**Thermal inspection hexacopter**

**Who and why**
- Crews who patrol power lines, solar fields and pipelines need a six-rotor drone with a stabilised thermal camera. It must stay up long enough to cover a site on one battery.

**Flight**
- Hover 40 minutes with the camera, on about 800 W, from 22.2 V packs that suit the crews' chargers
- Take-off mass with battery and camera: 9.8 kg
- Further payload: 3 kg
- Full thrust at least twice the loaded weight

**Camera**
- 640 x 480 thermal image
- View from the horizon to straight down, at least 130 degrees to each side, and level at 40 degrees of bank
- At least 100 mm above the ground when parked

**Size and handling**
- At most 2.6 m across the turning blades
- With the arms off, the rest fits a van bay of 900 x 850 x 600 mm
- Arms come off in the field with hand tools and without unsoldering. Arms for opposite rotor directions can't be mixed up.
- Battery change without tools

**Environment and safety**
- Outdoors from -10 to 50 °C; electronics in the body stay dry in rain
- Survives touchdown at 1.5 m/s
- A stop on the aircraft that works whatever the flight software does

**Making**
- 100 a year
- The maker is a light-metal and plastics workshop. It can't lay up or cure composites; finished stock may be bought.

---

**Forty minutes on one pack**

Hover time wants much disc area and little mass. Without composite lay-up of our own, the mass is the harder half: my parts add up to 11.6 kg with leads, so I size everything for that and not for 9.8 kg.

Six 750 mm propellers on a 1,600 mm circle leave about 50 mm between tips. Their area is 6 × π × 0.375² = 2.65 m². Lifting 114 N takes 114^1.5 / √(2 × 1.225 × 2.65), about 480 W. At 61 percent for blades and drives, plus 13 W of avionics, that makes 800 W. Propellers of 600 mm would give a handier aircraft, but power rises as the diameter falls: about 1,000 W and 32 minutes. They lose.

The battery is six lithium polymer cells, 30 Ah and 666 Wh, at 3.5 kg. Using 80 percent of it gives 533 Wh / 800 W = 40 minutes. A second pack would stretch that to about 54, but would add another 3.5 kg to an aircraft that is already too heavy.

At 3,100 rpm a propeller takes 2.3 N m, or 750 W. With a figure of merit of 0.7 that gives 66 N, so six give about 400 N against 143 N loaded. Loaded hover needs 2.3 × 24 / 66 = 0.84 N m, and the motor is rated at 1.5. A wound 81 x 8 mm stator at 170 rpm/V reaches this speed directly, so there is no reducer. Full torque draws 2.3 / 0.056 = 41 A. The controller allows 40 A continuously and 60 A in peaks, so full throttle is for short bursts. Six rotors then draw 246 A from a pack and plug good for 300 A.

Stator, magnet ring and bearings are bought; we machine base, bell and shaft. The propeller bolts to the bell, so torque bypasses the shaft. Thrust runs from a circlip through the lower of two 6902 bearings, then through a spacer and the upper one's outer ring to a lip in the base.

**A closed body that we can't mould in carbon**

A load-bearing shell would be lightest in carbon, which we can't lay up. ASA is far too soft to do that job. I therefore split the work: 1 mm vacuum-formed ASA shells and lid keep out the weather, and an aluminium frame inside flies. At 100 a year, one-sided forming tools suit shells nearly 600 mm across their arm stubs. ASA grows more than aluminium, about 0.9 mm over 400 mm and 30 K, so an elastic polyurethane joins them.

At full thrust each arm brings 66 N × 0.68 m = 45 N m to its root. The frame takes this as a couple of about 650 N between a 0.8 mm floor plate and the structure 70 mm above it. Two plates on posts could carry the couple, but the posts would bend in shear. Six milled root blocks and six bent side walls close a box instead. The 1.5 mm battery tray of 7075 braces four of the blocks; the two side arms rely on the walls at the top.

**Arms that come off, but only go back one way**

Folding arms would keep the leads whole, but a hinge is hard to seal and to keep free of play. I choose plug-in arms of bought carbon tube, 40 x 38. Where the inner spar leaves its block the stress is 66 × 646 / 1,165 mm³ = 37 MPa; its rivet holes lie inside the bonded sleeves.

The joint is a turned socket and spigot drawn together by an M50 x 1.5 ring nut. It carries 66 N × 0.496 m = 33 N m. Tightened to 30 N m, the nut clamps with about 3 kN, and the flange starts to open at 3,000 × 23.4 / 2 = 35 N m. That margin is thin, so the spigot also has some 27 mm of close pilot in the socket. The 3 kN depends on friction, so it must be measured before release, and the torque raised if it falls short. Two dowels stand 165 degrees apart for clockwise arms and 140 for anticlockwise ones. They engage 14 mm from home, before the thread and the electrical contacts.

The pods are injection moulded in glass-filled nylon. With six pods on each drone, 600 of each half a year justify a tool. The halves part on the arm's axis, and their surfaces need draft. The motor stands on a 2.5 mm aluminium plate, which also cools the controller under it.

**Legs, payload and camera**

Four separate legs would each put their bending moment into the frame. One bent 7075 tube, 25 x 1, makes a left and a right leg, and in a level landing that moment stays in the tube. I estimate 285 MPa in the hoops and 370 MPa in the tray at 1.5 m/s, still to be tested.

The front hoop carries the gimbal, the rear one four M3 holes for payload. Payload therefore hangs 157 mm behind the centre. Three kilograms there make 4.6 N m, which the four front and rear rotors trim with about 1.7 N each.

The gimbal turns in the order yaw, roll, pitch, with three direct motors of 0.06 N m on milled aluminium limbs.
- **Yaw:** in 40 degrees of bank the roll motor and the limbs, about 0.11 kg at 60 mm from the axis, pull with 0.042 N m. Reaching 90 degrees/s in 0.1 s asks about 0.01 N m more, so little is left over.
- **Roll:** the pitch motor, 41 g at 38 mm, unbalances it by 0.015 N m.
- **Pitch:** 0.2 kg of camera 10 mm out of balance would ask 0.02 N m.

Each motor has its own bearings, and a small ball bearing carries the camera's far side. Stops limit all three axes, so leads can pass through the hollow shafts without slip rings. Four rubber balls separate the gimbal from the frame.

**Leads, water and the stop**

Two 6 AWG leads feed a distribution board. From there each arm gets two 14 AWG power leads and a throttle pair. There is no common fuse, because one blown fuse could stop all six rotors in flight. With no fuse at all, a short in one arm could start a fire. So each arm has its own 60 A fuse on the board, which stops only that rotor if it blows before the pack cuts off. A 40 A fuse could blow at full throttle, which draws 41 A. Ahead of the board only the pack protects the wiring, and there a fire risk remains. Fuses and pack must both be tested, with a short in an arm and one ahead of the board. A latching button under the body shorts all six throttle lines on the board, without software. A radio receiver beside the board closes the same short when the pilot presses a hand transmitter.

A foam gasket seals the lid and an O-ring each arm. Foam bungs keep water in the open pods out of the tubes. The radios cool through the floor plate, whose underside lies open to the air.

**Building and servicing it**

Frame and spars come first, then electronics and tray, the lower shell from below and the upper from above. Hoops, arms, gimbal and mast follow. Propellers, battery and lid come last, so the aircraft stays dead until it is whole. In service, two toggle latches free the lid, and the battery has straps and a plug. An arm needs a hook spanner and a hexagon key.

**Check against the brief**

- **Hover, 40 minutes at 800 W on 22.2 V:** to be tested; the sums just reach it, with no margin, in air at 15 °C. At 50 °C the air thins to 1.09 kg/m³, which takes about 850 W and leaves 38 minutes: missed there, unless the aircraft gets lighter or the pack larger. What the pack yields at -10 °C has yet to be measured.
- **Crews' chargers:** open. The pack needs a charger for six lithium polymer cells, 25.2 V when full, with a balance port; do the crews' chargers offer that, and fit its plug?
- **Take-off mass, 9.8 kg:** missed, at 11.6 kg. This is the price of metal and formed plastic. I see no cheap way to shed 1.8 kg; will the buyer accept 11.6 kg?
- **Payload, 3 kg:** to be tested; by calculation the lift suffices, for about 28 minutes at 1.1 kW. A thrust stand must settle it.
- **Thrust reserve:** 2.8 by calculation; to be tested.
- **Thermal image:** met, 640 x 480.
- **Camera angles:** missed to the sides. The axes reach far enough, with 90 degrees of pitch, 150 of yaw and 45 of roll each way. Staying level at 40 degrees of bank is to be tested, since it takes most of the yaw motor's torque. The legs, front and rear, and the skids cross the view to the sides, which is the price of hanging the camera between them. There the view falls short: may crews turn the aircraft to look past them, or must the legs fold in flight, which adds mass and takes the hover below 40 minutes? Folding legs would need hinges and a drive worked out, which the model doesn't have.
- **Camera height:** met, at least 120 mm in any pose of the gimbal.
- **Span:** met, 2.35 m.
- **Van bay:** met, 785 x 736 x 527 mm.
- **Arm removal and mix-up:** met.
- **Battery change without tools:** met.
- **Temperature and rain:** to be tested.
- **Touchdown at 1.5 m/s:** to be tested.
- **Independent stop:** to be tested. The circuit bypasses the flight software, but relies on each speed controller to cut its motor when the signal is lost. With the rotors turning, a hand would have to reach in under them to the button. So the pilot's hand transmitter closes the same short over its own radio link, without the flight controller. A lost link must not close it; this and the link's range must be tested before release.
- **100 a year without lay-up:** met; carbon comes as finished tubes and propellers.

One more concern is vibration. I estimate the first frame modes at 22 to 26 Hz, just under the rotors' 28 Hz in hover. Propeller balance needs an early test, and so do these modes on a built frame: any that lies at the hover speed must be shifted before release.

design.py (build123d, millimetres) builds the pieces and their assembly, and ends with product, the parts list, where each made piece names the folder of its shop programs. Its other words: bodies: what moves as one, the first standing still; joins: how the copies of a body hold; joints: a tree, each at 0 in the pose drawn; cables: drawn only; order: each copy with the way it comes from, and how far; show: about six seconds of the product at work; yearly: how many are made in a year; spec: the ratings, loads, sizes and flows of such a product; drives: what moves each axis; tools: tool points with their payload; balances: it walks, flies, swims or balances. Part 1 of 3:

FILE: design.py
"""Long-endurance thermal inspection hexacopter: six plug-in arms, a closed body and a three-axis camera gimbal. The nose points to -x."""

import functools
import math

from build123d import *


# ---------------------------------------------------------------- layout
ARM_ANGLES = [30, 90, 150, 210, 270, 330]
BLADE_ANGLES = [78, 90, 96, 86, 92, 90]
DIHEDRAL = 5
ARM_Z = 363  # where the arms' axes meet the body's
ARM_L = 808  # along the arm to the motor's axis: 1,600 wheelbase at the propellers
GLUE = 0.2  # glue line
CLEAR = {2.5: 2.9, 3: 3.4, 4: 4.5}  # clearance holes
RIVET_HOLE, SEALED_RIVET_HOLE, WASHER_T = 3.1, 3.3, 0.8
STANDOFF_DEPTH = 8  # tapped depth in the standoffs
INSERT_L = 4  # heat-set inserts; their holes are the thread + 1

# ---------------------------------------------------------------- body and lid
FLOOR_Z, WAIST_Z, DECK_Z, SEAM = 330, 387, 442, 0.15  # an upper and a lower shell are bonded at the waist
FLOOR_R, WAIST_R, DECK_R = 197, 205, 189
CHINE_R, SHOULDER_R = 12, 4
WALL = 1
RIM_R, RIM_H, RIM_DRAFT, OPENING_R = 181, 8, 0.6, 165  # the upstand inside the lid
STUB_R, STUB_END = 24.5, 298
FLARE = [*[(x, STUB_R, STUB_R, 0) for x in (STUB_END, 285, 272)], (259, 25, 24.8, 1.4), (246, 27, 26, 3.1), (232, 32, 29, 5), (217, 42, 33.5, 7), (202, 57, 38.5, 8.8), (187, 76, 42, 10.5)]  # along the arm, half width, half height, rise
FLARE_BLEND = 10
STRIP_H, STRIP_ANGLE = 12, 18  # splices the shells between two stubs
LID_Z, LID_TOP, LID_WALL = 445.5, 506, 1
LID_EDGE_R, LID_EDGE_AT = 51, (131.5, 442)  # the lid's shoulder and its centre
CROSS_ANGLE, CROSS_END, CROSS_HALF, CROSS_DEEP, CROSS_DRAFT, CROSS_END_DRAFT, CROSS_BAY = 49, 169, 22.5, 3.5, 40, 72, 42
CROSS_RIB_HALF, CROSS_RIB_H, CROSS_RIB_END = 14, 1.5, 161
DISC_D = 68
GASKET_IN, GASKET_OUT, GASKET_T = RIM_R, 186, 5  # squeezed to 3.5 under the lid's edge
LATCH_LEAN = 22
LATCH_HOLES, LATCH_REACH, LATCH_GRIP = [-8, -22], 17, 1.6  # the grip is the wall and its curve under the flat base
CATCH_HOLE_X, CATCH_PITCH, CATCH_GRIP = 7, 10, 6.6
MAST_ANGLE, MAST_R, MAST_Z, MAST_D, MAST_WALL, MAST_L = 116, 219, 429, 8, 1, 80  # the receiver stands clear of the lid's way up
MAST_FLANGE_D, MAST_FLANGE_T, MAST_HUB_D, MAST_HUB_H, MAST_SCREWS = 24, 2, 11, 12, 17.5
RECEIVER_D, RECEIVER_H = 66, 14
MAST_LEAN, MAST_PAD, MAST_PAD_T, MAST_RIVET_ANGLE = 14, (12, 30), 3, 4.2  # the foot's place on the flank; its pad in degrees round the body and in height
MAST_SEAT_D, MAST_SEAT_T, MAST_WEB, MAST_WAY, MAST_WAY_BEND, MAST_PILOT_HOLE = 27, 7, 11, 7, 10, 10

# ---------------------------------------------------------------- frame: six root blocks and six side walls between floor plate and battery tray
FLOOR_IN = FLOOR_Z + WALL
FLOOR_T, FLOOR_FLAT, FLOOR_LOBE, FLOOR_LAP = 0.8, 129, 16, 8  # a hexagon with a lobe under each block; the shell laps its edge
BELLY_Z = FLOOR_IN + GLUE
FLOOR_TOP = BELLY_Z + FLOOR_T
FRAME_H, SIDE_T, SIDE_BEND = 70, 1, 1
SIDE_SETBACK, SIDE_EDGE, SIDE_END = 7, 6, 2.5  # from the screws to the web, to the flange's edge and to the web's end
SIDE_HOLE, SIDE_NOTCH_R, SIDE_NOTCH, SIDE_NOTCH_Z = 38, 20, 10, 41  # the notches let an arm's plugs out of its spar
TRAY_Z = FLOOR_TOP + FRAME_H
BLOCK_FROM, BLOCK_TO, SLEEVE_D, SLEEVE_LIP, BLOCK_RIVET_AT = 126, 162, 43, 1, 150  # along the arm
BLOCK_T, BLOCK_W, BLOCK_NECK, BLOCK_FOOT_H, BLOCK_CORNER = 8, 38, 14, 11, 5.5
ARCH_R, ARCH_W, ARCH_H, ARCH_CORNER = 146, 16, 18, 4
FOOT_R, HEAD_R, TOE_R, BLOCK_SCREW_Y = 133, 127, 159, 15  # M4: two in the foot, two in the head, one in the toe
BLOCK_TAP, BLOCK_DRILL = 9.3, 10.4
STIFFENER, STIFFENER_T, STIFFENER_L = 10, 1, 220  # angle 10 x 10 x 1

# ---------------------------------------------------------------- arm joint, measured along the arm
TUBE_D, TUBE_ID, TUBE_FROM, TUBE_TO = 40, 38, 283, 728
SOCKET_FROM, SOCKET_TO, SOCKET_BORE, SOCKET_WALL_AT, SOCKET_RIVET_AT = 242, 312, 42.5, 268, 249
SOCKET_BODY_AT, SOCKET_BODY_D, LAND_AT, LAND_D, THREAD_AT = 265, 45, 289, 2 * (STUB_R - WALL - GLUE), STUB_END + 1  # the land centres the shells' stub
SPAR_FROM = BLOCK_FROM + SLEEVE_LIP
END_WALL, SPIGOT_WALL, PLUG_HOLE, PLUG_SCREWS = 4, 3, 20, 28
KEY_D, KEY_L, KEY_SEAT, KEY_HOLE, KEY_LEAD_IN, KEY_R = 4, 26, 3.98, 4.2, 5.2, 16  # two dowels enter 14 from home, before the nut's thread (11) and the contacts (8.6)
KEY_ANGLES = {"CW": (0, 165), "CCW": (0, 140)}  # an arm goes in one way only, and only into a socket of its own hand
RING_THREAD, RING_PITCH = 50, 1.5
SEAL_D, SEAL_W = 45, 2  # gland for an O-ring 42 x 1.5, squeezed 15 %; the ring goes in with silicone grease
SEAL_LEAD, SEAL_LEAD_ANGLE, SEAL_MOUTH_ROUND, SEAL_BORE_ROUND = 1.5, 15, 0.3, 2  # the gland's lead-in, rounded at the mouth and into the bore: ISO 3601-2
SEAL_STEP_D, SEAL_AT = 44.8, SOCKET_TO - SEAL_LEAD - SEAL_W / 2  # a step on the spigot pushes the ring past the lead-in
SPIGOT_FROM, SPIGOT_TO, SPIGOT_D, FLANGE_D, FLANGE_T, SPIGOT_RIVET_AT = 280, 340, 42.45, 47.6, 2.5, 335
NUT_FROM, NUT_TO, NUT_D, NUT_BORE, NUT_RELIEF = 301, 322, 54, 44.4, 4
LOCK_AT, LOCK_BAND_D = 318.2, 44  # a brass-tipped screw locks the nut on this band, at whatever angle it comes tight
SPANNER_HOLE, SPANNER_DEPTH, SPANNER_ANGLES = 5.2, 2.5, [90, 270]  # for a hook spanner DIN 1810 B 52-55; 30 N m clamp the flange with 3 kN

# ---------------------------------------------------------------- pod and motor, measured up from the arm's axis
POD_R, POD_RIM_R, POD_MOUTH_R, POD_FOOT_R, POD_TOP, POD_WALL = 62, 58, 53.4, 30, 25, 1
NECK = [(-80, 20, 20, 0), (-72, 20.6, 20.3, 0), (-64, 23.5, 21, 0), (-56, 29, 22, 0), (-48, 36, 22.5, 0)]
POD_SPIGOT_L, POD_BORE, POD_RIVET_AT, POD_LEDGE_R, POD_LIP_H = 40, 34.6, 704, 44, 2.5
POD_RIM_T, POD_RIM_FILLET = 1.6, 0.6  # the fillet lies under the rim; the mouth above it is one wall rounder
POD_LEDGE_FILLET, POD_LEDGE_ROUND, POD_BOSS_FILLET = 0.5, 1.2, 0.4  # inside and outside the well's foot, and at the bosses' roots
BUNG_T = 8
PLATE_Z, PLATE_T, PLATE_D, PLATE_HOLE = 12.5, 2.5, 106, 25
PLATE_SCREW_R, PLATE_SCREW_ANGLES = 49, [22.5 + 45 * k for k in range(8)]
PLATE_WINDOW = (26, 44, 18)  # from and to radius, web between two windows
GROMMET_X, GROMMET_HOLE = -34, 12
BASE_Z = PLATE_Z + PLATE_T
MOTOR_PCD = 40  # motor face: four M4 on 40
BASE_FOOT_D, BASE_FOOT_T, BASE_HUB_D, BASE_RING_ID, BASE_SEAT_D, BASE_SHOULDER_D = 48, 6, 32, 50, 53, 55
BEARING_ID, BEARING_OD, BEARING_W = 15, 28, 7  # 6902
BEARING_SEAT, JOURNAL_D, WAVE_H = 27.98, 14.98, 0.9  # the outer rings are pressed in; the inner ones are bonded while a wave washer loads them with 35 N
BASE_WEB_TOP, BASE_SPOKE, WINDOW_CORNER = 22.5, 8, 3.5
BEARING_TOP, BASE_TOP, BASE_LIP_D = 34, 35.5, 25
STATOR_Z, STATOR_H, STATOR_D, SLOTS, POLES = 24.5, 8, 81, 36, 42
BELL_D, BELL_ID, BELL_FROM, BELL_ROOF, BELL_EDGE, BELL_TOP, BELL_HUB_D = 88, 86.4, 21, 37, 38.5, 44, 34
BELL_SHOULDER_D, BELL_WINDOW, SPOKES = 84, (18, 41, 4.5), 6  # from and to radius, spoke
BELL_BREAK = 0.3  # on both edges of the skirt, which a hand turns; tumbling breaks those of the windows
BELL_LEAD_IN = 0.2  # for the magnet ring
MAGNET_Z, MAGNET_H, AIR_GAP = 24, 9, 0.3
MAGNET_T, MAGNET_W = 1, 4.8  # the steel yoke fills the room between the magnets and the bell
SHAFT_FROM, SHAFT_TO, SHAFT_COLLAR_D, SHAFT_SEAT_D, SHAFT_BORE = 12.2, 50, 19, 12, 8  # the collar stays inside the tips of the propeller's screws
SHAFT_HOLLOW, SHAFT_HOLLOW_TO, PRESS = 12, 33, 0.04
SHIM_T, CLIP_GROOVE_D, CLIP_GROOVE_W = 0.5, 14.3, 1.1  # DIN 471, 15 x 1
PROP_HUB_T, PROP_BORE, PROP_PCD = 10, 10, 23  # propeller face: four M3 on 23, bore 10
BLADE = [(8, 15, -15, 0, 9), (26, 17, -17, 5, 8.5), (50, 21, -23, 16, 7), (90, 26, -39, 19, 6), (135, 27, -43, 16, 5.5), (185, 26, -39, 13, 4.6), (235, 23, -33, 10.5, 3.8), (285, 20, -26, 9, 3), (330, 16, -20, 8, 2.3), (358, 11, -16, 7.5, 1.8), (370, 4, -15, 7, 1.4), (374.5, -7, -14, 7, 1)]  # radius, leading edge, trailing edge, pitch angle, thickness
CAP_D, CAP_T, CAP_HOLE, CSK_HEAD = 33, 3, 6, 6.72  # ISO 10642 M3
ESC_SIZE, ESC_SCREWS, ESC_FACE, ESC_GAP = (30, 58, 13), 70, (18, 56), 1.2
THERMAL_PAD, THERMAL_PAD_Y = (18, 14, 1.5), 21  # one each side of the shaft's hole, squeezed to the gap

# ---------------------------------------------------------------- landing gear
LEG_X, LEG_Y, LEG_Z, LEG_BOW, LEG_D, LEG_WALL = 157, 380, 313, 260, 25, 1
SKID_Z, SKID_L, SKID_D, SKID_WALL = 17, 730, 12, 1  # drawn 7075 tube, for the free ends take a knock
FOOT_T, TEE_TOP, TEE_SPIGOT_L, TEE_BORE, TEE_FLOOR, TEE_RIVET_Z = 3, 30, 20, 20, 25, 41
TEE_WELL, TEE_WELL_Z = 16, 5
RING_D, BRACKET_W, BRACKET_T, BRACKET_TAIL_T, BRACKET_END, BRACKET_STEP, RING_CORNER = 29, 12, 11, 5, 4.5, 2.7, 2
HANGER_W, HANGER_EAR_T, HANGER_X, HANGER_Y = 10, 4.5, 19.5, 18

# ---------------------------------------------------------------- inside the body
SHEET_T = 2
TRAY_T, TRAY_OUTLINE, TRAY_WINDOW, TRAY_BRACE = 1.5, [(124, 53), (106, 84), (96, 84), (78, 67)], (-75, 106, 48), 10  # the window's two ends and its half width
TRAY_TOP = TRAY_Z + TRAY_T
BATTERY, BATTERY_X, PAD_T = (220, 120, 65), 23, 5
BATTERY_Z = TRAY_TOP + PAD_T
END_STOP, END_STOP_T, END_STOP_CORNER, END_STOP_RIVET = (16, 56, 26), 1.5, 8, (10, 18)  # foot, width and height; the rivets' place
STOP_PAD, STOP_PAD_Z = (20, 44, 3), 15.5
STRAP_X, STRAP_W, STRAP_T = [-22, 76], 20, 1.5
MAIN_PLUG_X, MAIN_PLUG, MAIN_POST_L, MAIN_TAIL = -100.5, (16, 34), 70, 4
STACK, STACK_LOW, STACK_HIGH, STACK_STUD = 24, 15, 20, 8  # half pitch and lengths of the standoffs
BOARD_R, BOARD_T, OUTLET_R, OUTLET_PITCH = 70, 2, 60, 7.2  # XT60 sockets
FUSE, FUSE_R = (5, 10, 5), 51.5  # between an arm's power and throttle sockets
INLET_X, INLET_PITCH, SIGNAL_R, SIGNAL_Y = -57, 22, 45, 2.2
INLET_HOLE, OUTLET_HOLE = 6, 4.5  # for 6 AWG, and for the sockets' pins
PILOT_PLUGS, PAYLOAD_PLUGS = [(54, 14), (54, 0), (54, -14)], [(-21, 58), (-21, -58)]  # 5 V, throttle, 5 V; 12 V twice
STOP_PLUG, STOP_RADIO_PLUG = (-30, -52), (21, -58)
STACK_Z = FLOOR_TOP + STIFFENER_T
BOARD_Z = STACK_Z + STACK_LOW
MAIN_PLUG_Z = STACK_Z + MAIN_POST_L
STACK_TOP = BOARD_Z + BOARD_T + STACK_HIGH
DAMPER, DAMPER_AT, PILOT = (10, 6), (12, 14), (62, 42, 16)
BOX_R, BOX, BOX_SCREWS, BOX_ANGLES = 95, (28, 50, 15), 60, [60, 120, 240, 300]
AERIALS, AERIAL_HOLE = [(172, 68), (172, 108), (172, 300)], 6.5  # radius and angle; SMA bulkheads
BUTTON_AT, BUTTON_HOLE, VENT_AT, VENT_HOLE = (168, 256), 16.2, (160, 285), 12.2
GIMBAL_LEAD_AT, LEAD_GROMMET_HOLE = (-84, -6), 10

# ---------------------------------------------------------------- gimbal, measured from the camera's centre
GIMBAL_X, GIMBAL_YAW = -143, 25
YAW_RANGE, ROLL_RANGE, PITCH_RANGE = 150, 45, 90
BALL_R, BALL_FLAT, BALL_WALL, BALL_SIDE_T, BALL_SEAM = 43, 30, 1.4, 3, -21
WINDOW_D, WINDOW_T, BEZEL_D = 30, 2, 36
CORE, CORE_X, CORE_SCREWS, LENS_D, LENS_TO = (32, 36, 36), -6, [(-17, 14), (-17, -14)], 26, 32
COVER_SCREW_Z = 25
DRIVE_D, DRIVE_H, DRIVE_BORE, DRIVE_PCD, BUSH_HOLE = 35, 16, 6, 19, 8
DRIVE_SOCKET, DRIVE_SOCKET_ANGLES = (4, 5.2, 3), [70, 110]  # in and out, 4 ways at 1 mm; camera and receiver have the same socket
LIMB_T, LIMB_W, DRIVE_PAD, ROLL_PAD_L = 7, 14, 24, 32
GROOVE_W, GROOVE_DEEP, GROOVE_RUN_OUT, LEAD_BEND = 4, 3.5, 12.5, 7  # the lead is laid into an open groove on each limb's back
YOKE_CORNER, YAW_ARM_CORNER, CASE_GRIP = 26, 12, 3
YOKE_IN = BALL_FLAT + DRIVE_H  # inside of the cheeks and of the back
ROLL_BACK = YOKE_IN + LIMB_T + DRIVE_H
YAW_ARM_Z = 57
YAW_DRIVE_Z = YAW_ARM_Z + LIMB_T
STOP_D, STOP_L, STOP_SEAT, YAW_STOP_R, ROLL_STOP_R, PITCH_STOP_R = 3, 26, 2.98, 26, 20, 12.5
IDLER_AT, IDLER_SEAT_D, IDLER_HOLE, IDLER_BOSS = 35, 11.1, 9, (-16, 8)
PIVOT_L = 12  # the pivot screw's head stands clear of the bearing, so the pitch motor alone locates the camera
DAMP_T, DAMP_GAP, DAMP_AT, DAMP_HOLE, HANGER_L, HANGER_STUD = 2, 14, (32, 32), 8, 55, 6
RETAINER_Z = -DAMP_T - 4.5  # its washer hangs 2 under the ball, which stays free to stretch
HANGER_Z = LEG_Z + RING_D / 2 - HANGER_EAR_T - HANGER_L
CAMERA_Z = HANGER_Z - 2 * DAMP_T - DAMP_GAP - DRIVE_H - YAW_DRIVE_Z

UP, DOWN = (Align.CENTER, Align.CENTER, Align.MIN), (Align.CENTER, Align.CENTER, Align.MAX)
FLIP, ALONG_X, ALONG_Y, AGAINST_X, AGAINST_Y = Rot(180, 0, 0), Rot(0, 90, 0), Rot(-90, 0, 0), Rot(0, -90, 0), Rot(90, 0, 0)  # where they turn a piece's z


def polar(radius, angle):
    return radius * math.cos(math.radians(angle)), radius * math.sin(math.radians(angle))


def circle_of(diameter, count=4, first=45):
    return [polar(diameter / 2, first + 360 * k / count) for k in range(count)]


def corners(x, y):
    return [(x, y), (-x, y), (-x, -y), (x, -y)]


def round_body(spots, angles=ARM_ANGLES):
    return [tuple((Rot(0, 0, angle) * Pos(*spot)).position)[:2] for angle in angles for spot in spots]


def arm_place(angle):
    """x runs along the arm from the body's axis."""
    return Pos(0, 0, ARM_Z) * Rot(0, 0, angle) * Rot(0, -DIHEDRAL, 0)


def bulge(width, height):
    """The radius of an arc that starts upright and draws in by width over height."""
    return (width**2 + height**2) / (2 * width)


def flank_place(angle, lean):
    """On the upper shell's flank, where it leans in by lean; x runs up, z points outward."""
    radius = bulge(WAIST_R - DECK_R, DECK_Z - WAIST_Z)
    return Rot(0, 0, angle) * Pos(WAIST_R - radius, 0, WAIST_Z) * Rot(0, 90 - lean, 0) * Pos(0, 0, radius) * Rot(0, 0, 180)


def latch_place(angle):
    """x runs up the body's flank from the lever's pivot, z points outward."""
    return flank_place(angle, LATCH_LEAN) * Pos(-sum(LATCH_HOLES) / 2, 0, 0)


def box_place(angle):
    return Rot(0, 0, angle) * Pos(BOX_R, 0, FLOOR_TOP)


MAST_PLACE = Rot(0, 0, MAST_ANGLE) * Pos(MAST_R, 0, MAST_Z)
MAST_PILOT = flank_place(MAST_ANGLE, MAST_LEAN)
MAST_RIVETS = [flank_place(MAST_ANGLE + side * MAST_RIVET_ANGLE, MAST_LEAN) for side in (-1, 1)]
FOOT_SCREWS, HEAD_SCREWS = ([(r, side * BLOCK_SCREW_Y) for side in (1, -1)] for r in (FOOT_R, HEAD_R))
SOLE_SCREWS = [*FOOT_SCREWS, (TOE_R, 0)]
TRAY_ANGLES = [a for a in ARM_ANGLES if a % 90]  # these four blocks carry tray and legs
MAIN_POSTS = [(MAIN_PLUG_X, STACK), (MAIN_PLUG_X, -STACK)]
BOX_HOLES = [(0, BOX_SCREWS / 2), (0, -BOX_SCREWS / 2)]
MAST_HOLES = [(0, MAST_SCREWS / 2), (0, -MAST_SCREWS / 2)]
INLETS = [(INLET_X, side * INLET_PITCH / 2) for side in (1, -1)]
OUTLETS = round_body([(OUTLET_R, side * OUTLET_PITCH / 2) for side in (1, -1)])
HANGERS = [(-LEG_X + x, y) for x, y in corners(HANGER_X, HANGER_Y)]


def turned(*outline):
    """The solid of revolution about z of a closed outline of (radius, z); a third number rounds that corner."""
    with BuildPart() as part:
        with BuildSketch(Plane.XZ) as section:
            Polygon(*[corner[:2] for corner in outline], align=None)
            for r, z, radius in (corner for corner in outline if len(corner) > 2):
                fillet(section.vertices().sort_by_distance((r, z))[0], radius)
        revolve(axis=Axis.Z)
    return part.part


def rim_edge(part, radius, z):
    """The circular edge of a round part that lies nearest to (radius, z)."""
    return part.edges().filter_by(GeomType.CIRCLE).sort_by(lambda edge: math.hypot(edge.radius - radius, edge.arc_center.Z - z))[0]


def flared(rows, inset=0.0):
    """A trumpet along x through ovals (x, half width, half height, rise of the widest line)."""
    with BuildPart() as part:
        for k, (x, wide, high, rise) in enumerate(rows):
            before, after = rows[max(k - 1, 0)], rows[min(k + 1, len(rows) - 1)]
            lean = [math.hypot(1, (after[i] - before[i]) / (after[0] - before[0])) for i in (1, 2)]
            with BuildSketch(Plane.YZ.offset(x)):
                with BuildLine():
                    ring = [Vector(u * (wide - inset * lean[0]), rise * (1 - v * v) + v * (high - inset * lean[1])) for u, v in circle_of(2, 24, 90)]
                    add(Edge.make_spline(ring, periodic=True, parameters=list(range(25))))
                make_face()
        loft()
    return part.part


def sectors(inner, outer, web, count, corner):
    """The windows of a spoked wheel; one spoke lies along x."""
    with BuildSketch() as windows:
        Circle(outer)
        Circle(inner, mode=Mode.SUBTRACT)
        with PolarLocations(outer / 2 + 1, count):
            Rectangle(outer + 2, web, mode=Mode.SUBTRACT)
        fillet(windows.vertices(), corner)
    return windows.sketch


# ================================================================ body
@functools.cache
def drum(inset=0.0):
    """The round body without its stubs; with inset, the room inside."""
    flank = []
    for r, z, shares in ((FLOOR_R, FLOOR_Z, (1, 0.75, 0.5, 0.25, 0)), (DECK_R, DECK_Z, (0.25, 0.5, 0.75, 1))):
        arc, height = bulge(WAIST_R - r, z - WAIST_Z), z - WAIST_Z - math.copysign(inset, z - WAIST_Z)
        flank += [(WAIST_R - arc + math.sqrt((arc - inset) ** 2 - (share * height) ** 2), WAIST_Z + share * height) for share in shares]
    foot, top = (RIM_R - inset, DECK_Z - inset), (RIM_R - RIM_DRAFT - inset, DECK_Z + RIM_H - inset)
    with BuildPart() as part:
        with BuildSketch(Plane.XZ) as section:
            with BuildLine():
                Spline(*flank)
                Polyline(flank[-1], foot, top, (0, top[1]), (0, flank[0][1]), flank[0])
            make_face()
            for corner, radius in ((flank[0], CHINE_R - inset), (flank[-1], SHOULDER_R - inset), (foot, 0.5 + inset), (top, 3 - inset)):
                fillet(section.vertices().sort_by_distance(corner)[0], radius)
        revolve(axis=Axis.Z)
    return part.part


@functools.cache
def hull(inset=0.0):
    """The body with its six stubs; with inset, the room inside, which runs out through their ends."""
    rows = [(STUB_END + 13, *FLARE[0][1:])] * bool(inset) + FLARE
    flare = arm_place(0) * flared(rows, inset)
    with BuildPart() as part:
        add(drum(inset).rotate(Axis.Z, 60))
        add([flare.transformed(rotate=(0, 0, a)) for a in ARM_ANGLES])
        fillet(part.edges(Select.NEW).filter_by(GeomType.BSPLINE), FLARE_BLEND + inset)
    return part.part


@functools.cache
def shell():
    with BuildPart() as part:
        add(hull())
        add(hull(WALL), mode=Mode.SUBTRACT)
    return part.part


def floor_outline(inset=0):
    with BuildSketch() as lobe:
        Polygon(*SOLE_SCREWS, align=None)
        offset(amount=FLOOR_LOBE - inset)
    with BuildSketch() as outline:
        RegularPolygon(FLOOR_FLAT - inset, 6, major_radius=False, rotation=ARM_ANGLES[0])
        with PolarLocations(0, 6, ARM_ANGLES[0]):
            add(lobe.sketch)
        fillet(outline.vertices().sort_by_distance((0, 0, 0))[:12], FLOOR_LAP / 2 + inset)
    return outline.sketch


SHELL_HOLES = {AERIAL_HOLE: [polar(*a) for a in AERIALS], VENT_HOLE: [polar(*VENT_AT)], BUTTON_HOLE: [polar(*BUTTON_AT)]}
LATCH_RIVETS = [latch_place(a) * Pos(x, 0, 0) for a in (0, 180) for x in LATCH_HOLES]
FLANK_HOLES = [*[(place, SEALED_RIVET_HOLE) for place in LATCH_RIVETS + MAST_RIVETS], (MAST_PILOT, MAST_PILOT_HOLE)]


def make_lower_shell():
    """Its floor is open under the floor plate."""
    with BuildPart() as part:
        add(shell())
        split(bisect_by=Plane.XY.offset(WAIST_Z - SEAM / 2), keep=Keep.BOTTOM)
        with BuildSketch(Plane.XY.offset(FLOOR_Z)):
            add(floor_outline(FLOOR_LAP))
            for d, places in SHELL_HOLES.items():
                with Locations(*places):
                    Circle(d / 2)
        extrude(amount=WALL + 1, both=True, mode=Mode.SUBTRACT)
    return part.part


def make_upper_shell():
    with BuildPart() as part:
        add(shell())
        split(bisect_by=Plane.XY.offset(WAIST_Z + SEAM / 2), keep=Keep.TOP)
        with Locations((0, 0, DECK_Z)):
            Cylinder(OPENING_R, 2 * RIM_H, align=UP, mode=Mode.SUBTRACT)
        for place, d in FLANK_HOLES:
            with Locations(place):
                Cylinder(d / 2, 4 * WALL, mode=Mode.SUBTRACT)
    return part.part


STRIP_R = WAIST_R - WALL - GLUE


def make_seam_strip():
    with BuildPart() as strip:
        with BuildSketch(Plane.XZ):
            with Locations((STRIP_R - WALL / 2, 0)):
                Rectangle(WALL, STRIP_H)
        revolve(axis=Axis.Z, revolution_arc=STRIP_ANGLE)
    return strip.part


MAST_ENTRY = MAST_PLACE.inverse() * MAST_PILOT
MAST_ELBOW = MAST_ENTRY.position.Z - MAST_ENTRY.position.X * math.tan(math.radians(MAST_LEAN))  # where the lead's way meets the mast's axis


def make_mast_foot():
    """A bracket, bonded and riveted to the upper shell's flank."""
    arc, flank = bulge(WAIST_R - DECK_R, DECK_Z - WAIST_Z), Plane.XZ.shift_origin((-MAST_R, 0, 0))
    body_axis, entry, low = Axis(flank.origin, (0, 0, 1)), MAST_ENTRY.position, MAST_ENTRY.position.Z - MAST_PAD[1] / 2
    with BuildPart() as foot:
        with BuildSketch(flank):
            with Locations((WAIST_R - arc, WAIST_Z - MAST_Z)):
                Circle(arc + MAST_PAD_T)
            with Locations((WAIST_R, entry.Z)):
                Rectangle(MAST_PAD[1], MAST_PAD[1], mode=Mode.INTERSECT)
        half = revolve(axis=body_axis, revolution_arc=MAST_PAD[0] / 2)
        mirror(half, Plane.XZ)
        with BuildSketch(Plane.XZ):
            Polygon((DECK_R - MAST_R, -2), (MAST_WEB / 2, -2), (MAST_WEB / 2, MAST_ELBOW), (entry.X + 2 * MAST_PAD_T, low + 2), (DECK_R - MAST_R, low + 2), align=None)
        extrude(amount=MAST_WEB / 2, both=True)
        add(turned((0, -MAST_SEAT_T), (MAST_SEAT_D / 2, -MAST_SEAT_T), (MAST_SEAT_D / 2, 1), (MAST_FLANGE_D / 2 + 0.2, 1), (MAST_FLANGE_D / 2 + 0.2, 0), (0, 0)))
        with Locations(MAST_PLACE.inverse()):
            add(drum(-GLUE / 2), mode=Mode.SUBTRACT)
        with Locations(MAST_ENTRY):
            Cylinder(MAST_PILOT_HOLE / 2 - 0.2, 2 * MAST_PAD_T)
        with BuildLine(Plane.XZ) as way:
            inside = (MAST_ENTRY * Pos(0, 0, -2 * MAST_PAD_T)).position
            FilletPolyline((0, 2), (0, MAST_ELBOW), (inside.X, inside.Z), radius=MAST_WAY_BEND)
        with BuildSketch(Plane.XY.offset(2)):
            Circle(MAST_WAY / 2)
        sweep(path=way.wire(), mode=Mode.SUBTRACT)
        with Locations(*[MAST_PLACE.inverse() * place for place in MAST_RIVETS]):
            Cylinder(SEALED_RIVET_HOLE / 2 + 0.1, 3 * MAST_PAD_T, mode=Mode.SUBTRACT)
        with Locations(*MAST_HOLES):
            Cylinder(1.75, INSERT_L + 2, align=DOWN, mode=Mode.SUBTRACT)
    return foot.part


@functools.cache
def dome(inset, bottom):
    """The lid's plain shape, from the height bottom up: a crown that runs into a round shoulder."""
    (r, z), rise = LID_EDGE_AT, LID_TOP - LID_EDGE_AT[1] - LID_EDGE_R
    drop = (r * r - rise * rise) / (2 * rise)  # of the crown's centre under the shoulder's
    lean, edge = math.atan2(r, drop), LID_EDGE_R - inset
    blend, foot = (r + edge * math.sin(lean), z + edge * math.cos(lean)), (r + math.sqrt(edge**2 - (LID_Z - 1 - z) ** 2), LID_Z - 1)
    with BuildPart() as part:
        with BuildSketch(Plane.XZ):
            with BuildLine():
                RadiusArc((0, LID_TOP - inset), blend, drop + rise + edge)
                RadiusArc(blend, foot, edge)
                Polyline(foot, (foot[0] + 0.04 * (foot[1] - bottom), bottom), (0, bottom), (0, LID_TOP - inset))
            make_face()
        revolve(axis=Axis.Z)
    return part.part


def branches(half_width, end, draft, end_draft, bay):
    """An X with drafted flanks and round bays between its branches; the sizes hold at the level of the lid's shoulder."""
    level = LID_EDGE_AT[1] + 0.7 * LID_EDGE_R
    with BuildPart() as cross:
        for dz in (-22, 35):
            grow, run = (dz * math.tan(math.radians(angle)) for angle in (draft, end_draft))
            with BuildSketch(Plane.XY.offset(level + dz)) as outline:
                for turn in (CROSS_ANGLE, -CROSS_ANGLE):
                    Rectangle(2 * (end + run), 2 * (half_width + grow), rotation=turn)
                if bay:
                    fillet(outline.vertices().sort_by_distance((0, 0, 0))[:4], bay - grow)
        loft(ruled=True)
    return cross.part


@functools.cache
def lid_form(inset, bottom):
    """The solid under the lid's outer skin, or with inset under its inner one."""
    with BuildPart() as recess:
        add(branches(CROSS_HALF + 1.05 * inset, CROSS_END + 3 * inset, CROSS_DRAFT, CROSS_END_DRAFT, CROSS_BAY - 1.05 * inset))
        add(dome(inset + CROSS_DEEP, bottom), mode=Mode.SUBTRACT)
    with BuildPart() as ribs:
        add(branches(CROSS_RIB_HALF - 0.7 * inset, CROSS_RIB_END - 0.8 * inset, -8, -8, 0))
        add(dome(inset + CROSS_DEEP - CROSS_RIB_H, bottom), mode=Mode.INTERSECT)
    with BuildPart() as form:
        add(dome(inset, bottom))
        add(recess.part, mode=Mode.SUBTRACT)
        add(ribs.part)
        with Locations((0, 0, LID_TOP - inset)):
            Cone(DISC_D / 2 + 4 - 0.3 * inset, DISC_D / 2 - 1 - 0.3 * inset, 7, align=DOWN)
    return form.part


CATCH_RIVETS = [latch_place(a) * Pos(LATCH_REACH + CATCH_HOLE_X, end * CATCH_PITCH / 2, 1) for a in (0, 180) for end in (-1, 1)]


def make_lid():
    with BuildPart() as lid:
        add(lid_form(0, LID_Z - 5))
        add(lid_form(LID_WALL, LID_Z - 10), mode=Mode.SUBTRACT)
        split(bisect_by=Plane.XY.offset(LID_Z), keep=Keep.TOP)
        with Locations(*CATCH_RIVETS):
            Cylinder(SEALED_RIVET_HOLE / 2, 10, align=DOWN, mode=Mode.SUBTRACT)
    return lid.part


def make_catch_pad():
    """Fills the room between a flat catch plate and the lid's round shoulder."""
    with BuildPart() as pad:
        with BuildSketch():
            with Locations((LATCH_REACH + 6, 0)):
                RectangleRounded(13, 20, 2)
            with Locations(*[(LATCH_REACH + CATCH_HOLE_X, end * CATCH_PITCH / 2) for end in (-1, 1)]):
                Circle(SEALED_RIVET_HOLE / 2 + 0.1, mode=Mode.SUBTRACT)
        extrude(amount=-9)
        with Locations(latch_place(180).inverse()):
            add(dome(-GLUE, LID_Z - 5), mode=Mode.SUBTRACT)
    return pad.part


def make_lid_gasket():
    with BuildPart() as gasket:
        with BuildSketch():
            Circle(GASKET_OUT)
            Circle(GASKET_IN, mode=Mode.SUBTRACT)
        extrude(amount=GASKET_T)
    return gasket.part


def make_mast():
    with BuildPart() as mast:
        Cylinder(MAST_D / 2, MAST_L, align=UP)
        Hole(MAST_D / 2 - MAST_WALL)
    return mast.part


def make_mast_flange():
    bore, hub, rim = MAST_D / 2 + 0.05, MAST_HUB_D / 2, MAST_FLANGE_D / 2
    with BuildPart() as flange:
        add(turned((MAST_D / 2 - MAST_WALL, 0), (rim, 0), (rim, MAST_FLANGE_T), (hub, MAST_FLANGE_T), (hub, MAST_HUB_H), (bore + 0.3, MAST_HUB_H), (bore, MAST_HUB_H - 0.3), (bore, MAST_FLANGE_T), (MAST_D / 2 - MAST_WALL, MAST_FLANGE_T)))
        with Locations(*MAST_HOLES):
            Hole(CLEAR[2.5] / 2)
    return flange.part


# ================================================================ frame
BLOCK_LEVEL = (arm_place(0) * Pos(BLOCK_FROM, 0, 0) * ALONG_X).inverse()  # the body's axes as a root block has them
BLOCK_SOLE, BLOCK_HEAD = FLOOR_TOP + SIDE_T, TRAY_Z - SIDE_T  # a side wall's flanges lie under the foot and on the head
BLOCK_BLIND = [BLOCK_LEVEL * Pos(TOE_R, 0, FLOOR_TOP), *[BLOCK_LEVEL * Pos(x, y, BLOCK_HEAD) * FLIP for x, y in HEAD_SCREWS]]
BLOCK_THROUGH = [BLOCK_LEVEL * Pos(x, y, BLOCK_SOLE) for x, y in FOOT_SCREWS]


def block_section(flange):
    """The sleeve with its fin, or with the flange that is head and foot; both are left long for facing."""
    foot, head = BLOCK_THROUGH[0].position.X, BLOCK_BLIND[1].position.X
    with BuildSketch() as section:
        Circle(SLEEVE_D / 2)
        Rectangle(foot + 5, BLOCK_NECK if flange else BLOCK_T, align=(Align.MIN, Align.CENTER))
        if flange:
            Rectangle(1 - head, BLOCK_W, align=(Align.MAX, Align.CENTER))
            with Locations((foot - BLOCK_FOOT_H, 0)):
                Rectangle(BLOCK_FOOT_H + 5, BLOCK_W, align=(Align.MIN, Align.CENTER))
        fillet(section.vertices().filter_by(lambda v: head < v.X < foot and abs(v.Y) < BLOCK_NECK), BLOCK_CORNER - 2 * flange)
        if flange:
            fillet(section.vertices().filter_by(lambda v: head < v.X < 0), BLOCK_CORNER)
    return section.sketch


def make_root_block():
    """Takes a spar's moment into floor plate, side walls and tray; z runs outward along the arm, x points down."""
    length, seat = BLOCK_TO - BLOCK_FROM, TUBE_D / 2 + GLUE
    with BuildPart() as arch:
        with BuildSketch(Plane.XZ):
            with Locations((ARCH_R, FLOOR_TOP)):
                RectangleRounded(ARCH_W, 2 * ARCH_H, ARCH_CORNER)
            Polygon((0, 0), (2 * TOE_R, 0), (2 * TOE_R, FLOOR_TOP), (ARCH_R, FLOOR_TOP), (ARCH_R, BLOCK_SOLE), (0, BLOCK_SOLE), align=None)
            with Locations((HEAD_R, BLOCK_HEAD)):
                Rectangle(BLOCK_W, BLOCK_T, align=(Align.CENTER, Align.MIN))
        extrude(amount=SLEEVE_D, both=True)
    with BuildPart() as root:
        extrude(block_section(False), amount=length)
        extrude(block_section(True), amount=BLOCK_T)
        add(turned((0, 0), (TUBE_ID / 2 + 0.3, 0), (TUBE_ID / 2, 0.3), (TUBE_ID / 2, SLEEVE_LIP), (seat, SLEEVE_LIP), (seat, length - 0.4), (seat + 0.4, length), (0, length)), mode=Mode.SUBTRACT)
        with Locations(BLOCK_LEVEL):
            add(arch.part, mode=Mode.SUBTRACT)
        with Locations(*BLOCK_BLIND):
            Cylinder(4 / 2, BLOCK_TAP, align=UP, mode=Mode.SUBTRACT)
            Cylinder(3.3 / 2, BLOCK_DRILL, align=UP, mode=Mode.SUBTRACT)
        with Locations(*BLOCK_THROUGH):
            Cylinder(4 / 2, BLOCK_FOOT_H + 1, align=UP, mode=Mode.SUBTRACT)
        with Locations(Pos(0, 0, BLOCK_RIVET_AT - BLOCK_FROM) * AGAINST_X):
            Cylinder(RIVET_HOLE / 2, SLEEVE_D, align=UP, mode=Mode.SUBTRACT)
    return root.part


SIDE_SCREWS = [round_body(spots[:1], [-30])[0] for spots in (FOOT_SCREWS, HEAD_SCREWS)]  # lower and upper, where the wall faces +x
SIDE_CORNERS = [Vector(x - SIDE_SETBACK - SIDE_T / 2, 0, z) for (x, _), z in zip(SIDE_SCREWS, (SIDE_T / 2, FRAME_H - SIDE_T / 2))]
SIDE_WEB = Plane(SIDE_CORNERS[0], x_dir=(0, 1, 0), z_dir=Vector(0, 1, 0).cross(SIDE_CORNERS[1] - SIDE_CORNERS[0]))


def side_web():
    """The web's outline, from the middle of its lower corner up."""
    high, (low_end, high_end) = (SIDE_CORNERS[1] - SIDE_CORNERS[0]).length, [SIDE_END - y for _, y in SIDE_SCREWS]
    half = [(low_end, -3), (low_end, 3), (high_end, high - 3), (high_end, high + 3)]
    with BuildSketch() as web:
        Polygon(*half, *[(-x, y) for x, y in reversed(half)], align=None)
        with Locations((0, high / 2)):
            Circle(SIDE_HOLE / 2, mode=Mode.SUBTRACT)
        with Locations(*[(side * (high_end - SIDE_NOTCH + SIDE_NOTCH_R), SIDE_NOTCH_Z) for side in (-1, 1)]):
            Circle(SIDE_NOTCH_R, mode=Mode.SUBTRACT)
    return web.sketch


def side_flange(y):
    """A flange from its bend outward; x = 0 is the line of its two screws, which stand y from the middle."""
    root, end = SIDE_BEND - SIDE_SETBACK, SIDE_END + abs(y)
    half = [(root, end), (SIDE_EDGE / 2, end + (SIDE_EDGE / 2 - root) * math.tan(math.radians(30))), (SIDE_EDGE, end)]
    with BuildSketch() as flange:
        Polygon(*[(x, -y) for x, y in half], *reversed(half), align=None)
        with Locations((0, y), (0, -y)):
            Circle(CLEAR[4] / 2, mode=Mode.SUBTRACT)
    return flange.sketch


def make_side_wall():
    """A channel from one root block to the next; z = 0 is the floor plate's top."""
    tips = [(x + SIDE_BEND - SIDE_SETBACK + 1, corner.Z) for (x, _), corner in zip(SIDE_SCREWS, SIDE_CORNERS)]
    with BuildPart() as wall:
        with BuildSketch(Plane.XZ):
            with BuildLine():
                FilletPolyline(tips[0], *[(corner.X, corner.Z) for corner in SIDE_CORNERS], tips[1], radius=SIDE_BEND + SIDE_T / 2)
                offset(amount=SIDE_T / 2)
            make_face()
        extrude(amount=FRAME_H, both=True)
        extrude(SIDE_WEB * side_web(), amount=SIDE_SETBACK, both=True, mode=Mode.INTERSECT)
        for (x, y), z in zip(SIDE_SCREWS, (0, FRAME_H - SIDE_T)):
            extrude(Pos(x, 0, z) * side_flange(y), amount=SIDE_T, dir=(0, 0, 1))
    return wall.part


def make_floor_plate():
    """Ties the blocks' feet. Its underside lies bare in the belly, and gives the radios' heat to the air."""
    small = corners(STACK, STACK) + MAIN_POSTS + round_body([(BOX_R, y) for _, y in BOX_HOLES], BOX_ANGLES)
    with BuildPart() as plate:
        with BuildSketch():
            add(floor_outline())
            for places, d in ((small, CLEAR[3]), (round_body(SOLE_SCREWS), CLEAR[4]), ([GIMBAL_LEAD_AT], LEAD_GROMMET_HOLE)):
                with Locations(*places):
                    Circle(d / 2, mode=Mode.SUBTRACT)
        extrude(amount=FLOOR_T)
    return plate.part


STIFFENER_HOLES = [(x, 0) for x in (-STACK, STACK, MAIN_PLUG_X, -MAIN_PLUG_X)]


def make_floor_stiffener():
    """Bonded to the floor plate under the standoffs."""
    with BuildPart() as angle:
        with Locations((0, -STIFFENER_T / 2, 0)):
            Box(STIFFENER_L, STIFFENER, STIFFENER, align=UP)
            with Locations((0, STIFFENER_T, STIFFENER_T)):
                Box(STIFFENER_L, STIFFENER, STIFFENER, align=UP, mode=Mode.SUBTRACT)
        with Locations(*STIFFENER_HOLES):
            Hole(CLEAR[3] / 2)
    return angle.part


STRAP_Y = BATTERY[1] / 2 + STRAP_T / 2
END_STOPS = [(BATTERY_X - BATTERY[0] / 2 - STOP_PAD[2] - END_STOP_T, 0), (BATTERY_X + BATTERY[0] / 2 + STOP_PAD[2], 0)]
END_STOP_HOLES = [(END_STOP_RIVET[0], side * END_STOP_RIVET[1]) for side in (1, -1)]
END_STOP_RIVETS = [(x + dx, y) for x, _ in END_STOPS for dx, y in END_STOP_HOLES]
TRAY_SCREWS = round_body(HEAD_SCREWS, TRAY_ANGLES)


def make_battery_tray():
    """Its cross braces the top of the frame. It lifts off over the battery socket, and out through the lid's opening."""
    half, (front, rear, wide) = TRAY_OUTLINE + [(-x, y) for x, y in reversed(TRAY_OUTLINE)], TRAY_WINDOW
    with BuildSketch() as windows:
        with Locations(((front + rear) / 2, 0)):
            Rectangle(rear - front, 2 * wide)
        for angle in TRAY_ANGLES[:2]:
            Rectangle(2 * TOE_R, TRAY_BRACE, rotation=angle, mode=Mode.SUBTRACT)
        fillet(windows.vertices(), 4)
    with BuildPart() as tray:
        with BuildSketch() as outline:
            Polygon(*half, *[(-x, -y) for x, y in half], align=None)
            Rectangle(END_STOPS[1][0] + END_STOP[0], END_STOP[1] + 4, align=(Align.MIN, Align.CENTER))
            fillet(outline.vertices(), 4)
            add(windows.sketch, mode=Mode.SUBTRACT)
            with Locations(*[(x, end * STRAP_Y) for x in STRAP_X for end in (-1, 1)]):
                SlotOverall(STRAP_W + 5, 4, mode=Mode.SUBTRACT)
            with Locations((MAIN_PLUG_X, 0)):
                RectangleRounded(MAIN_PLUG[0] + 2, 2 * STACK + 12, 5, mode=Mode.SUBTRACT)
            for places, d in ((TRAY_SCREWS, CLEAR[4]), (END_STOP_RIVETS, RIVET_HOLE)):
                with Locations(*places):
                    Circle(d / 2, mode=Mode.SUBTRACT)
        extrude(amount=TRAY_T)
    return tray.part


def make_battery_stop():
    """One stands at each end of the pack; x = 0 is the back of its upright."""
    foot, wide, high = END_STOP
    with BuildPart() as stop:
        with BuildSketch(Plane.XZ) as section:
            Polygon((0, 0), (foot, 0), (foot, END_STOP_T), (END_STOP_T, END_STOP_T), (END_STOP_T, high), (0, high), align=None)
            fillet(section.vertices().sort_by_distance((END_STOP_T, END_STOP_T))[0], END_STOP_T)
            fillet(section.vertices().sort_by_distance((0, 0))[0], 2 * END_STOP_T)
        extrude(amount=wide / 2, both=True)
        fillet(stop.edges().filter_by(Axis.X).group_by(Axis.Z)[-1], END_STOP_CORNER)
        with Locations(*END_STOP_HOLES):
            Hole(RIVET_HOLE / 2)
    return stop.part


def make_stop_pad():
    with BuildPart() as pad:
        with BuildSketch():
            RectangleRounded(*STOP_PAD[:2], 4)
        extrude(amount=STOP_PAD[2])
    return pad.part


def make_battery_pad():
    with BuildPart() as pad:
        with BuildSketch():
            RectangleRounded(BATTERY[0] - 4, BATTERY[1] - 2, 6)
            with Locations((-BATTERY[0] / 2, 0)):
                RectangleRounded(2 * END_STOP[0], END_STOP[1] + 4, 2, mode=Mode.SUBTRACT)
            with Locations(*[(x - BATTERY_X, y) for x, y in TRAY_SCREWS if x > TRAY_WINDOW[1]]):
                Circle(4.5, mode=Mode.SUBTRACT)
        extrude(amount=PAD_T)
    return pad.part


def make_controller_deck():
    with BuildPart() as deck:
        with BuildSketch():
            RectangleRounded(2 * STACK + 12, 2 * STACK + 12, 6)
            Circle(9, mode=Mode.SUBTRACT)
            with Locations(*corners(STACK, STACK)):
                Circle(CLEAR[3] / 2, mode=Mode.SUBTRACT)
        extrude(amount=SHEET_T)
    return deck.part


def make_distribution_board():
    with BuildPart() as board:
        with BuildSketch():
            Circle(BOARD_R)
            with Locations(*corners(STACK, STACK)):
                Circle(1.6, mode=Mode.SUBTRACT)
            with Locations(*INLETS):
                Circle(INLET_HOLE / 2, mode=Mode.SUBTRACT)
            with Locations(*OUTLETS):
                Circle(OUTLET_HOLE / 2, mode=Mode.SUBTRACT)
        extrude(amount=BOARD_T)
    return board.part


# ================================================================ arm joint: z runs outward along the arm, x points down
PLUG_HOLES = [(0, PLUG_SCREWS / 2), (0, -PLUG_SCREWS / 2)]
KEYS = {hand: [polar(KEY_R, angle) for angle in angles] for hand, angles in KEY_ANGLES.items()}
SPANNER_PLACES = [Rot(0, 0, angle) * Pos(NUT_D / 2, 0, LOCK_AT - NUT_FROM) * AGAINST_X for angle in SPANNER_ANGLES]


def arm_socket(hand):
    """Bonded over the spar's end; a rivet in jig-drilled holes clocks it."""
    wall, body, land, step, end = (x - SOCKET_FROM for x in (SOCKET_WALL_AT, SOCKET_BODY_AT, LAND_AT, THREAD_AT, SOCKET_TO))
    bore, seat, sleeve, thread, gland = SOCKET_BORE / 2, TUBE_D / 2 + GLUE, SLEEVE_D / 2, RING_THREAD / 2, SEAL_D / 2
    mouth, floor = gland + SEAL_LEAD * math.tan(math.radians(SEAL_LEAD_ANGLE)), end - SEAL_LEAD - SEAL_W
    with BuildPart() as socket:
        add(turned((seat + 0.4, 0), (sleeve, 0), (sleeve, body - 1), (SOCKET_BODY_D / 2, body), (SOCKET_BODY_D / 2, land - 1), (LAND_D / 2, land), (LAND_D / 2, step), (thread, step), (thread, end - 1), (thread - 1, end),
                   (mouth, end, SEAL_MOUTH_ROUND), (gland, end - SEAL_LEAD, SEAL_BORE_ROUND), (gland, floor), (bore + 0.3, floor), (bore, floor - 0.3),
                   (bore, wall + END_WALL), (PLUG_HOLE / 2, wall + END_WALL), (PLUG_HOLE / 2, wall), (seat, wall), (seat, 0.4)))
        with Locations(*PLUG_HOLES):
            Hole(2.5 / 2)
        with Locations(*KEYS[hand]):
            Hole(KEY_SEAT / 2)
        with Locations(Pos(0, 0, SOCKET_RIVET_AT - SOCKET_FROM) * AGAINST_X):
            Cylinder(RIVET_HOLE / 2, SLEEVE_D, align=UP, mode=Mode.SUBTRACT)
    return socket.part

def arm_spigot(hand):
    """Bonded over the tube's end; a rivet in jig-drilled holes clocks it, and keeps the ring nut from sliding off."""
    flange, band, end, out, seat = SOCKET_TO - SPIGOT_FROM, NUT_TO - SPIGOT_FROM, SPIGOT_TO - SPIGOT_FROM, SPIGOT_D / 2, TUBE_D / 2 + GLUE
    step, gland = SEAL_STEP_D / 2, flange - SEAL_LEAD
    with BuildPart() as spigot:
        add(turned((PLUG_HOLE / 2, 0), (out - 0.6, 0), (out, 1), (out, gland), (step - 0.2, gland), (step, gland + 0.2), (step, flange), (FLANGE_D / 2, flange), (FLANGE_D / 2, flange + FLANGE_T),
                   (LOCK_BAND_D / 2, flange + FLANGE_T), (LOCK_BAND_D / 2, band), (out, band + 1), (out, end - 0.3), (out - 0.3, end), (seat + 0.3, end), (seat, end - 0.3), (seat, SPIGOT_WALL), (PLUG_HOLE / 2, SPIGOT_WALL)))
        with Locations(*PLUG_HOLES):
            Hole(2.5 / 2)
        with Locations(*[Pos(x, y, 0) * FLIP for x, y in KEYS[hand]]):
            CounterSinkHole(KEY_HOLE / 2, KEY_LEAD_IN / 2, SPIGOT_WALL, counter_sink_angle=90)
        with Locations(Pos(0, 0, SPIGOT_RIVET_AT - SPIGOT_FROM) * ALONG_X):
            Cylinder(RIVET_HOLE / 2, SPIGOT_D, align=UP, mode=Mode.SUBTRACT)
    return spigot.part


def make_arm_socket_cw():
    return arm_socket("CW")


def make_arm_socket_ccw():
    return arm_socket("CCW")


def make_arm_spigot_cw():
    return arm_spigot("CW")


def make_arm_spigot_ccw():
    return arm_spigot("CCW")


def make_ring_nut():
    """Its skirt is knurled."""
    lip, end, out, thread = SOCKET_TO + FLANGE_T - NUT_FROM, NUT_TO - NUT_FROM, NUT_D / 2, RING_THREAD / 2
    with BuildPart() as nut:
        add(turned((thread, 0), (out - 0.5, 0), (out, 0.5), (out, end - 0.5), (out - 0.5, end), (NUT_BORE / 2, end), (NUT_BORE / 2, lip), (thread + 0.2, lip), (thread + 0.2, lip - NUT_RELIEF), (thread, lip - NUT_RELIEF)))
        with Locations(Pos(0, 0, LOCK_AT - NUT_FROM) * ALONG_X):
            Cylinder(4 / 2, out + 1, align=UP, mode=Mode.SUBTRACT)  # M4, for the lock screw
        with Locations(*SPANNER_PLACES):
            add(turned((0, -1), (SPANNER_HOLE / 2, -1), (SPANNER_HOLE / 2, SPANNER_DEPTH), (0, SPANNER_DEPTH + 0.3 * SPANNER_HOLE)), mode=Mode.SUBTRACT)
    return nut.part


# ================================================================ pod and motor: z is the motor's axis, the arm comes from -x
PLATE_SCREWS = [polar(PLATE_SCREW_R, a) for a in PLATE_SCREW_ANGLES]
POD_RIVET_X, POD_DRAIN_X = POD_RIVET_AT - ARM_L, 5 - POD_FOOT_R


@functools.cache
def pod_body(inset=0.0):
    """Bowl, neck and spigot as one; with inset, the room inside. The spigot's end leans both ways from the parting."""
    neck, bottom, top = TUBE_TO - ARM_L, POD_FOOT_R - POD_R + inset, POD_TOP - POD_RIM_T * inset / POD_WALL
    belly, arch = POD_R - inset, bulge(POD_R - POD_RIM_R, POD_TOP) - inset
    rim, radius = (belly - arch + math.sqrt(arch**2 - top**2), top), POD_BORE / 2 if inset else TUBE_ID / 2 - GLUE
    rows = [(x, POD_BORE / 2 + inset + 0.2, POD_BORE / 2 + inset + 0.2, 0) if inset and x == neck else (x, *rest) for x, *rest in NECK]
    with BuildPart() as part:
        with BuildSketch(Plane.XZ) as section:
            with BuildLine():
                TangentArc((belly, 0), (POD_FOOT_R, bottom), tangent=(0, -1))
                TangentArc((belly, 0), rim, tangent=(0, 1))
                Polyline(rim, (0, top), (0, bottom), (POD_FOOT_R, bottom))
            make_face()
            fillet(section.vertices().sort_by_distance(rim)[0], 2.5 - inset)
        revolve(axis=Axis.Z)
        add(flared(rows, inset))
        with Locations(Pos(neck, 0, 0) * AGAINST_X):
            Cylinder(radius, POD_SPIGOT_L + 1, align=UP)
        with BuildSketch(Plane.XZ):
            Polygon((neck - POD_SPIGOT_L, 0), (neck - POD_SPIGOT_L + 2, TUBE_D * 0.75), (-ARM_L, 0), (neck - POD_SPIGOT_L + 2, -TUBE_D * 0.75), align=None)
        extrude(amount=TUBE_D, both=True, mode=Mode.SUBTRACT)
    return part.part


def collar_well():
    """The well that the motor stands in, with the opening under it and the inserts' holes."""
    with BuildPart() as well:
        add(turned((0, PLATE_Z - POD_WALL), (POD_LEDGE_R - 0.1, PLATE_Z - POD_WALL), (POD_LEDGE_R, PLATE_Z), (POD_MOUTH_R, PLATE_Z, POD_LEDGE_FILLET), (POD_MOUTH_R + 0.4, POD_TOP + 1), (0, POD_TOP + 1)))
        with Locations(*[(x, y, PLATE_Z) for x, y in PLATE_SCREWS]):
            Cylinder(2, INSERT_L + 2, align=DOWN)
    return well.part


def collar_lining():
    """The wall round that well, and a boss under each insert."""
    with BuildPart() as lining:
        add(turned((0, PLATE_Z - POD_WALL), (POD_MOUTH_R + POD_WALL, PLATE_Z - POD_WALL, POD_LEDGE_ROUND), (POD_MOUTH_R + POD_WALL + 0.4, POD_TOP), (0, POD_TOP)))
        with Locations(*[(x, y, PLATE_Z) for x, y in PLATE_SCREWS]):
            Cone(3.6, 3.75, INSERT_L + 2 + POD_WALL, align=DOWN)
        fillet(lining.edges(Select.NEW), POD_BOSS_FILLET)
    return lining.part


def collar_skin():
    """The pod's outside, with the well sunk into it."""
    with BuildPart() as skin:
        add(pod_body())
        add(collar_well(), mode=Mode.SUBTRACT)
        fillet(rim_edge(skin, POD_MOUTH_R, POD_TOP), POD_RIM_FILLET + POD_WALL)
    return skin.part


def collar_room():
    """The hollow under that skin."""
    with BuildPart() as room:
        add(pod_body(POD_WALL))
        add(collar_lining(), mode=Mode.SUBTRACT)
        fillet(rim_edge(room, POD_MOUTH_R + POD_WALL, POD_TOP - POD_RIM_T), POD_RIM_FILLET)
    return room.part


def make_pod_collar():
    with BuildPart() as collar:
        add(collar_skin())
        add(collar_room(), mode=Mode.SUBTRACT)
        split(bisect_by=Plane.XY, keep=Keep.TOP)
    return collar.part


def bowl_lip():
    """Centres the collar."""
    out = POD_R - POD_WALL - 0.1
    with BuildPart() as lip:
        with BuildSketch(Plane.XZ):
            Polygon((out - 0.1, POD_LIP_H), (out - 1, POD_LIP_H), (out - 1.3, -12), (out + 0.7, -2), (out + 0.7, 0), (out, 0), align=None)
        revolve(axis=Axis.Z)
        with BuildSketch(Plane.XZ):
            Polygon((-39, 2 * POD_LIP_H), (-40, -15), (-2 * POD_R, -15), (-2 * POD_R, 2 * POD_LIP_H), align=None)
        extrude(amount=2 * POD_R, both=True, mode=Mode.SUBTRACT)
    return lip.part


def bowl_holes():
    """For the rivet, and a drain."""
    return [Pos(x, 0, -10) * Cylinder(d / 2, POD_R, align=DOWN) for x, d in ((POD_RIVET_X, RIVET_HOLE), (POD_DRAIN_X, 4))]


def make_pod_bowl():
    holes = bowl_holes()
    with BuildPart() as bowl:
        add(pod_body())
        add(pod_body(POD_WALL), mode=Mode.SUBTRACT)
        split(bisect_by=Plane.XY, keep=Keep.BOTTOM)
        add(bowl_lip())
        add(holes, mode=Mode.SUBTRACT)
    return bowl.part


ARM_LEADS = [(3.5, (0, OUTLET_PITCH / 2)), (3.5, (0, -OUTLET_PITCH / 2)), (2, (-5.5, 0))]  # plus, minus and throttle: thickness, and place in the tube


def make_neck_bung():
    """Closed-cell foam, set in sealant with its three leads: rain that falls into the pod stays out of the arm.."""
    with BuildPart() as bung:
        with BuildSketch():
            Circle(POD_BORE / 2)
            for d, spot in ARM_LEADS:
                with Locations(spot):
                    Circle(d / 2, mode=Mode.SUBTRACT)
        extrude(amount=BUNG_T)
    return bung.part


ESC_HOLES = [(0, ESC_SCREWS / 2), (0, -ESC_SCREWS / 2)]


def make_motor_plate():
    with BuildPart() as plate:
        with BuildSketch():
            Circle(PLATE_D / 2)
            add(sectors(*PLATE_WINDOW, 4, WINDOW_CORNER), mode=Mode.SUBTRACT)
            for places, d in (([(0, 0)], PLATE_HOLE), (PLATE_SCREWS, CLEAR[3]), (circle_of(MOTOR_PCD), CLEAR[4]), ([(GROMMET_X, 0)], GROMMET_HOLE), (ESC_HOLES, 3)):
                with Locations(*places):
                    Circle(d / 2, mode=Mode.SUBTRACT)
        extrude(amount=PLATE_T)
    return plate.part


def base_windows():
    return sectors(BASE_HUB_D / 2 + 0.4, BASE_RING_ID / 2 - 0.4, BASE_SPOKE, 4, WINDOW_CORNER).rotate(Axis.Z, 45)


def make_motor_base():
    """Hub for the bearings, four feet, and the ring that carries the stator."""
    seat, step, hub, top = BEARING_SEAT / 2, BASE_Z + BASE_FOOT_T, BASE_HUB_D / 2, STATOR_Z + STATOR_H
    with BuildPart() as base:
        add(turned((seat + 0.3, BASE_Z), (BASE_FOOT_D / 2, BASE_Z), (BASE_FOOT_D / 2, step), (BASE_SHOULDER_D / 2, step), (BASE_SHOULDER_D / 2, STATOR_Z), (BASE_SEAT_D / 2, STATOR_Z), (BASE_SEAT_D / 2, top - 0.4), (BASE_SEAT_D / 2 - 0.4, top),
                   (BASE_RING_ID / 2, top), (BASE_RING_ID / 2, BASE_WEB_TOP), (hub, BASE_WEB_TOP), (hub, BASE_TOP), (BASE_LIP_D / 2, BASE_TOP), (BASE_LIP_D / 2, BEARING_TOP), (seat, BEARING_TOP), (seat, BASE_Z + 0.3)))
        extrude(base_windows(), amount=BASE_WEB_TOP + 1, mode=Mode.SUBTRACT)
        with Locations(*[(x, y, BASE_TOP) for x, y in circle_of(MOTOR_PCD)]):
            Hole(4 / 2)
    return base.part


BEARING_FOOT = BASE_Z + 0.1
SPACER_L = BEARING_TOP - BEARING_FOOT - 2 * BEARING_W


def make_bearing_spacer():
    """Between the two outer rings."""
    with BuildPart() as spacer:
        Cylinder(BEARING_OD / 2 - 0.1, SPACER_L, align=UP)
        Hole(BASE_LIP_D / 2)
    return spacer.part


def bell_windows():
    return sectors(*BELL_WINDOW, SPOKES, WINDOW_CORNER)
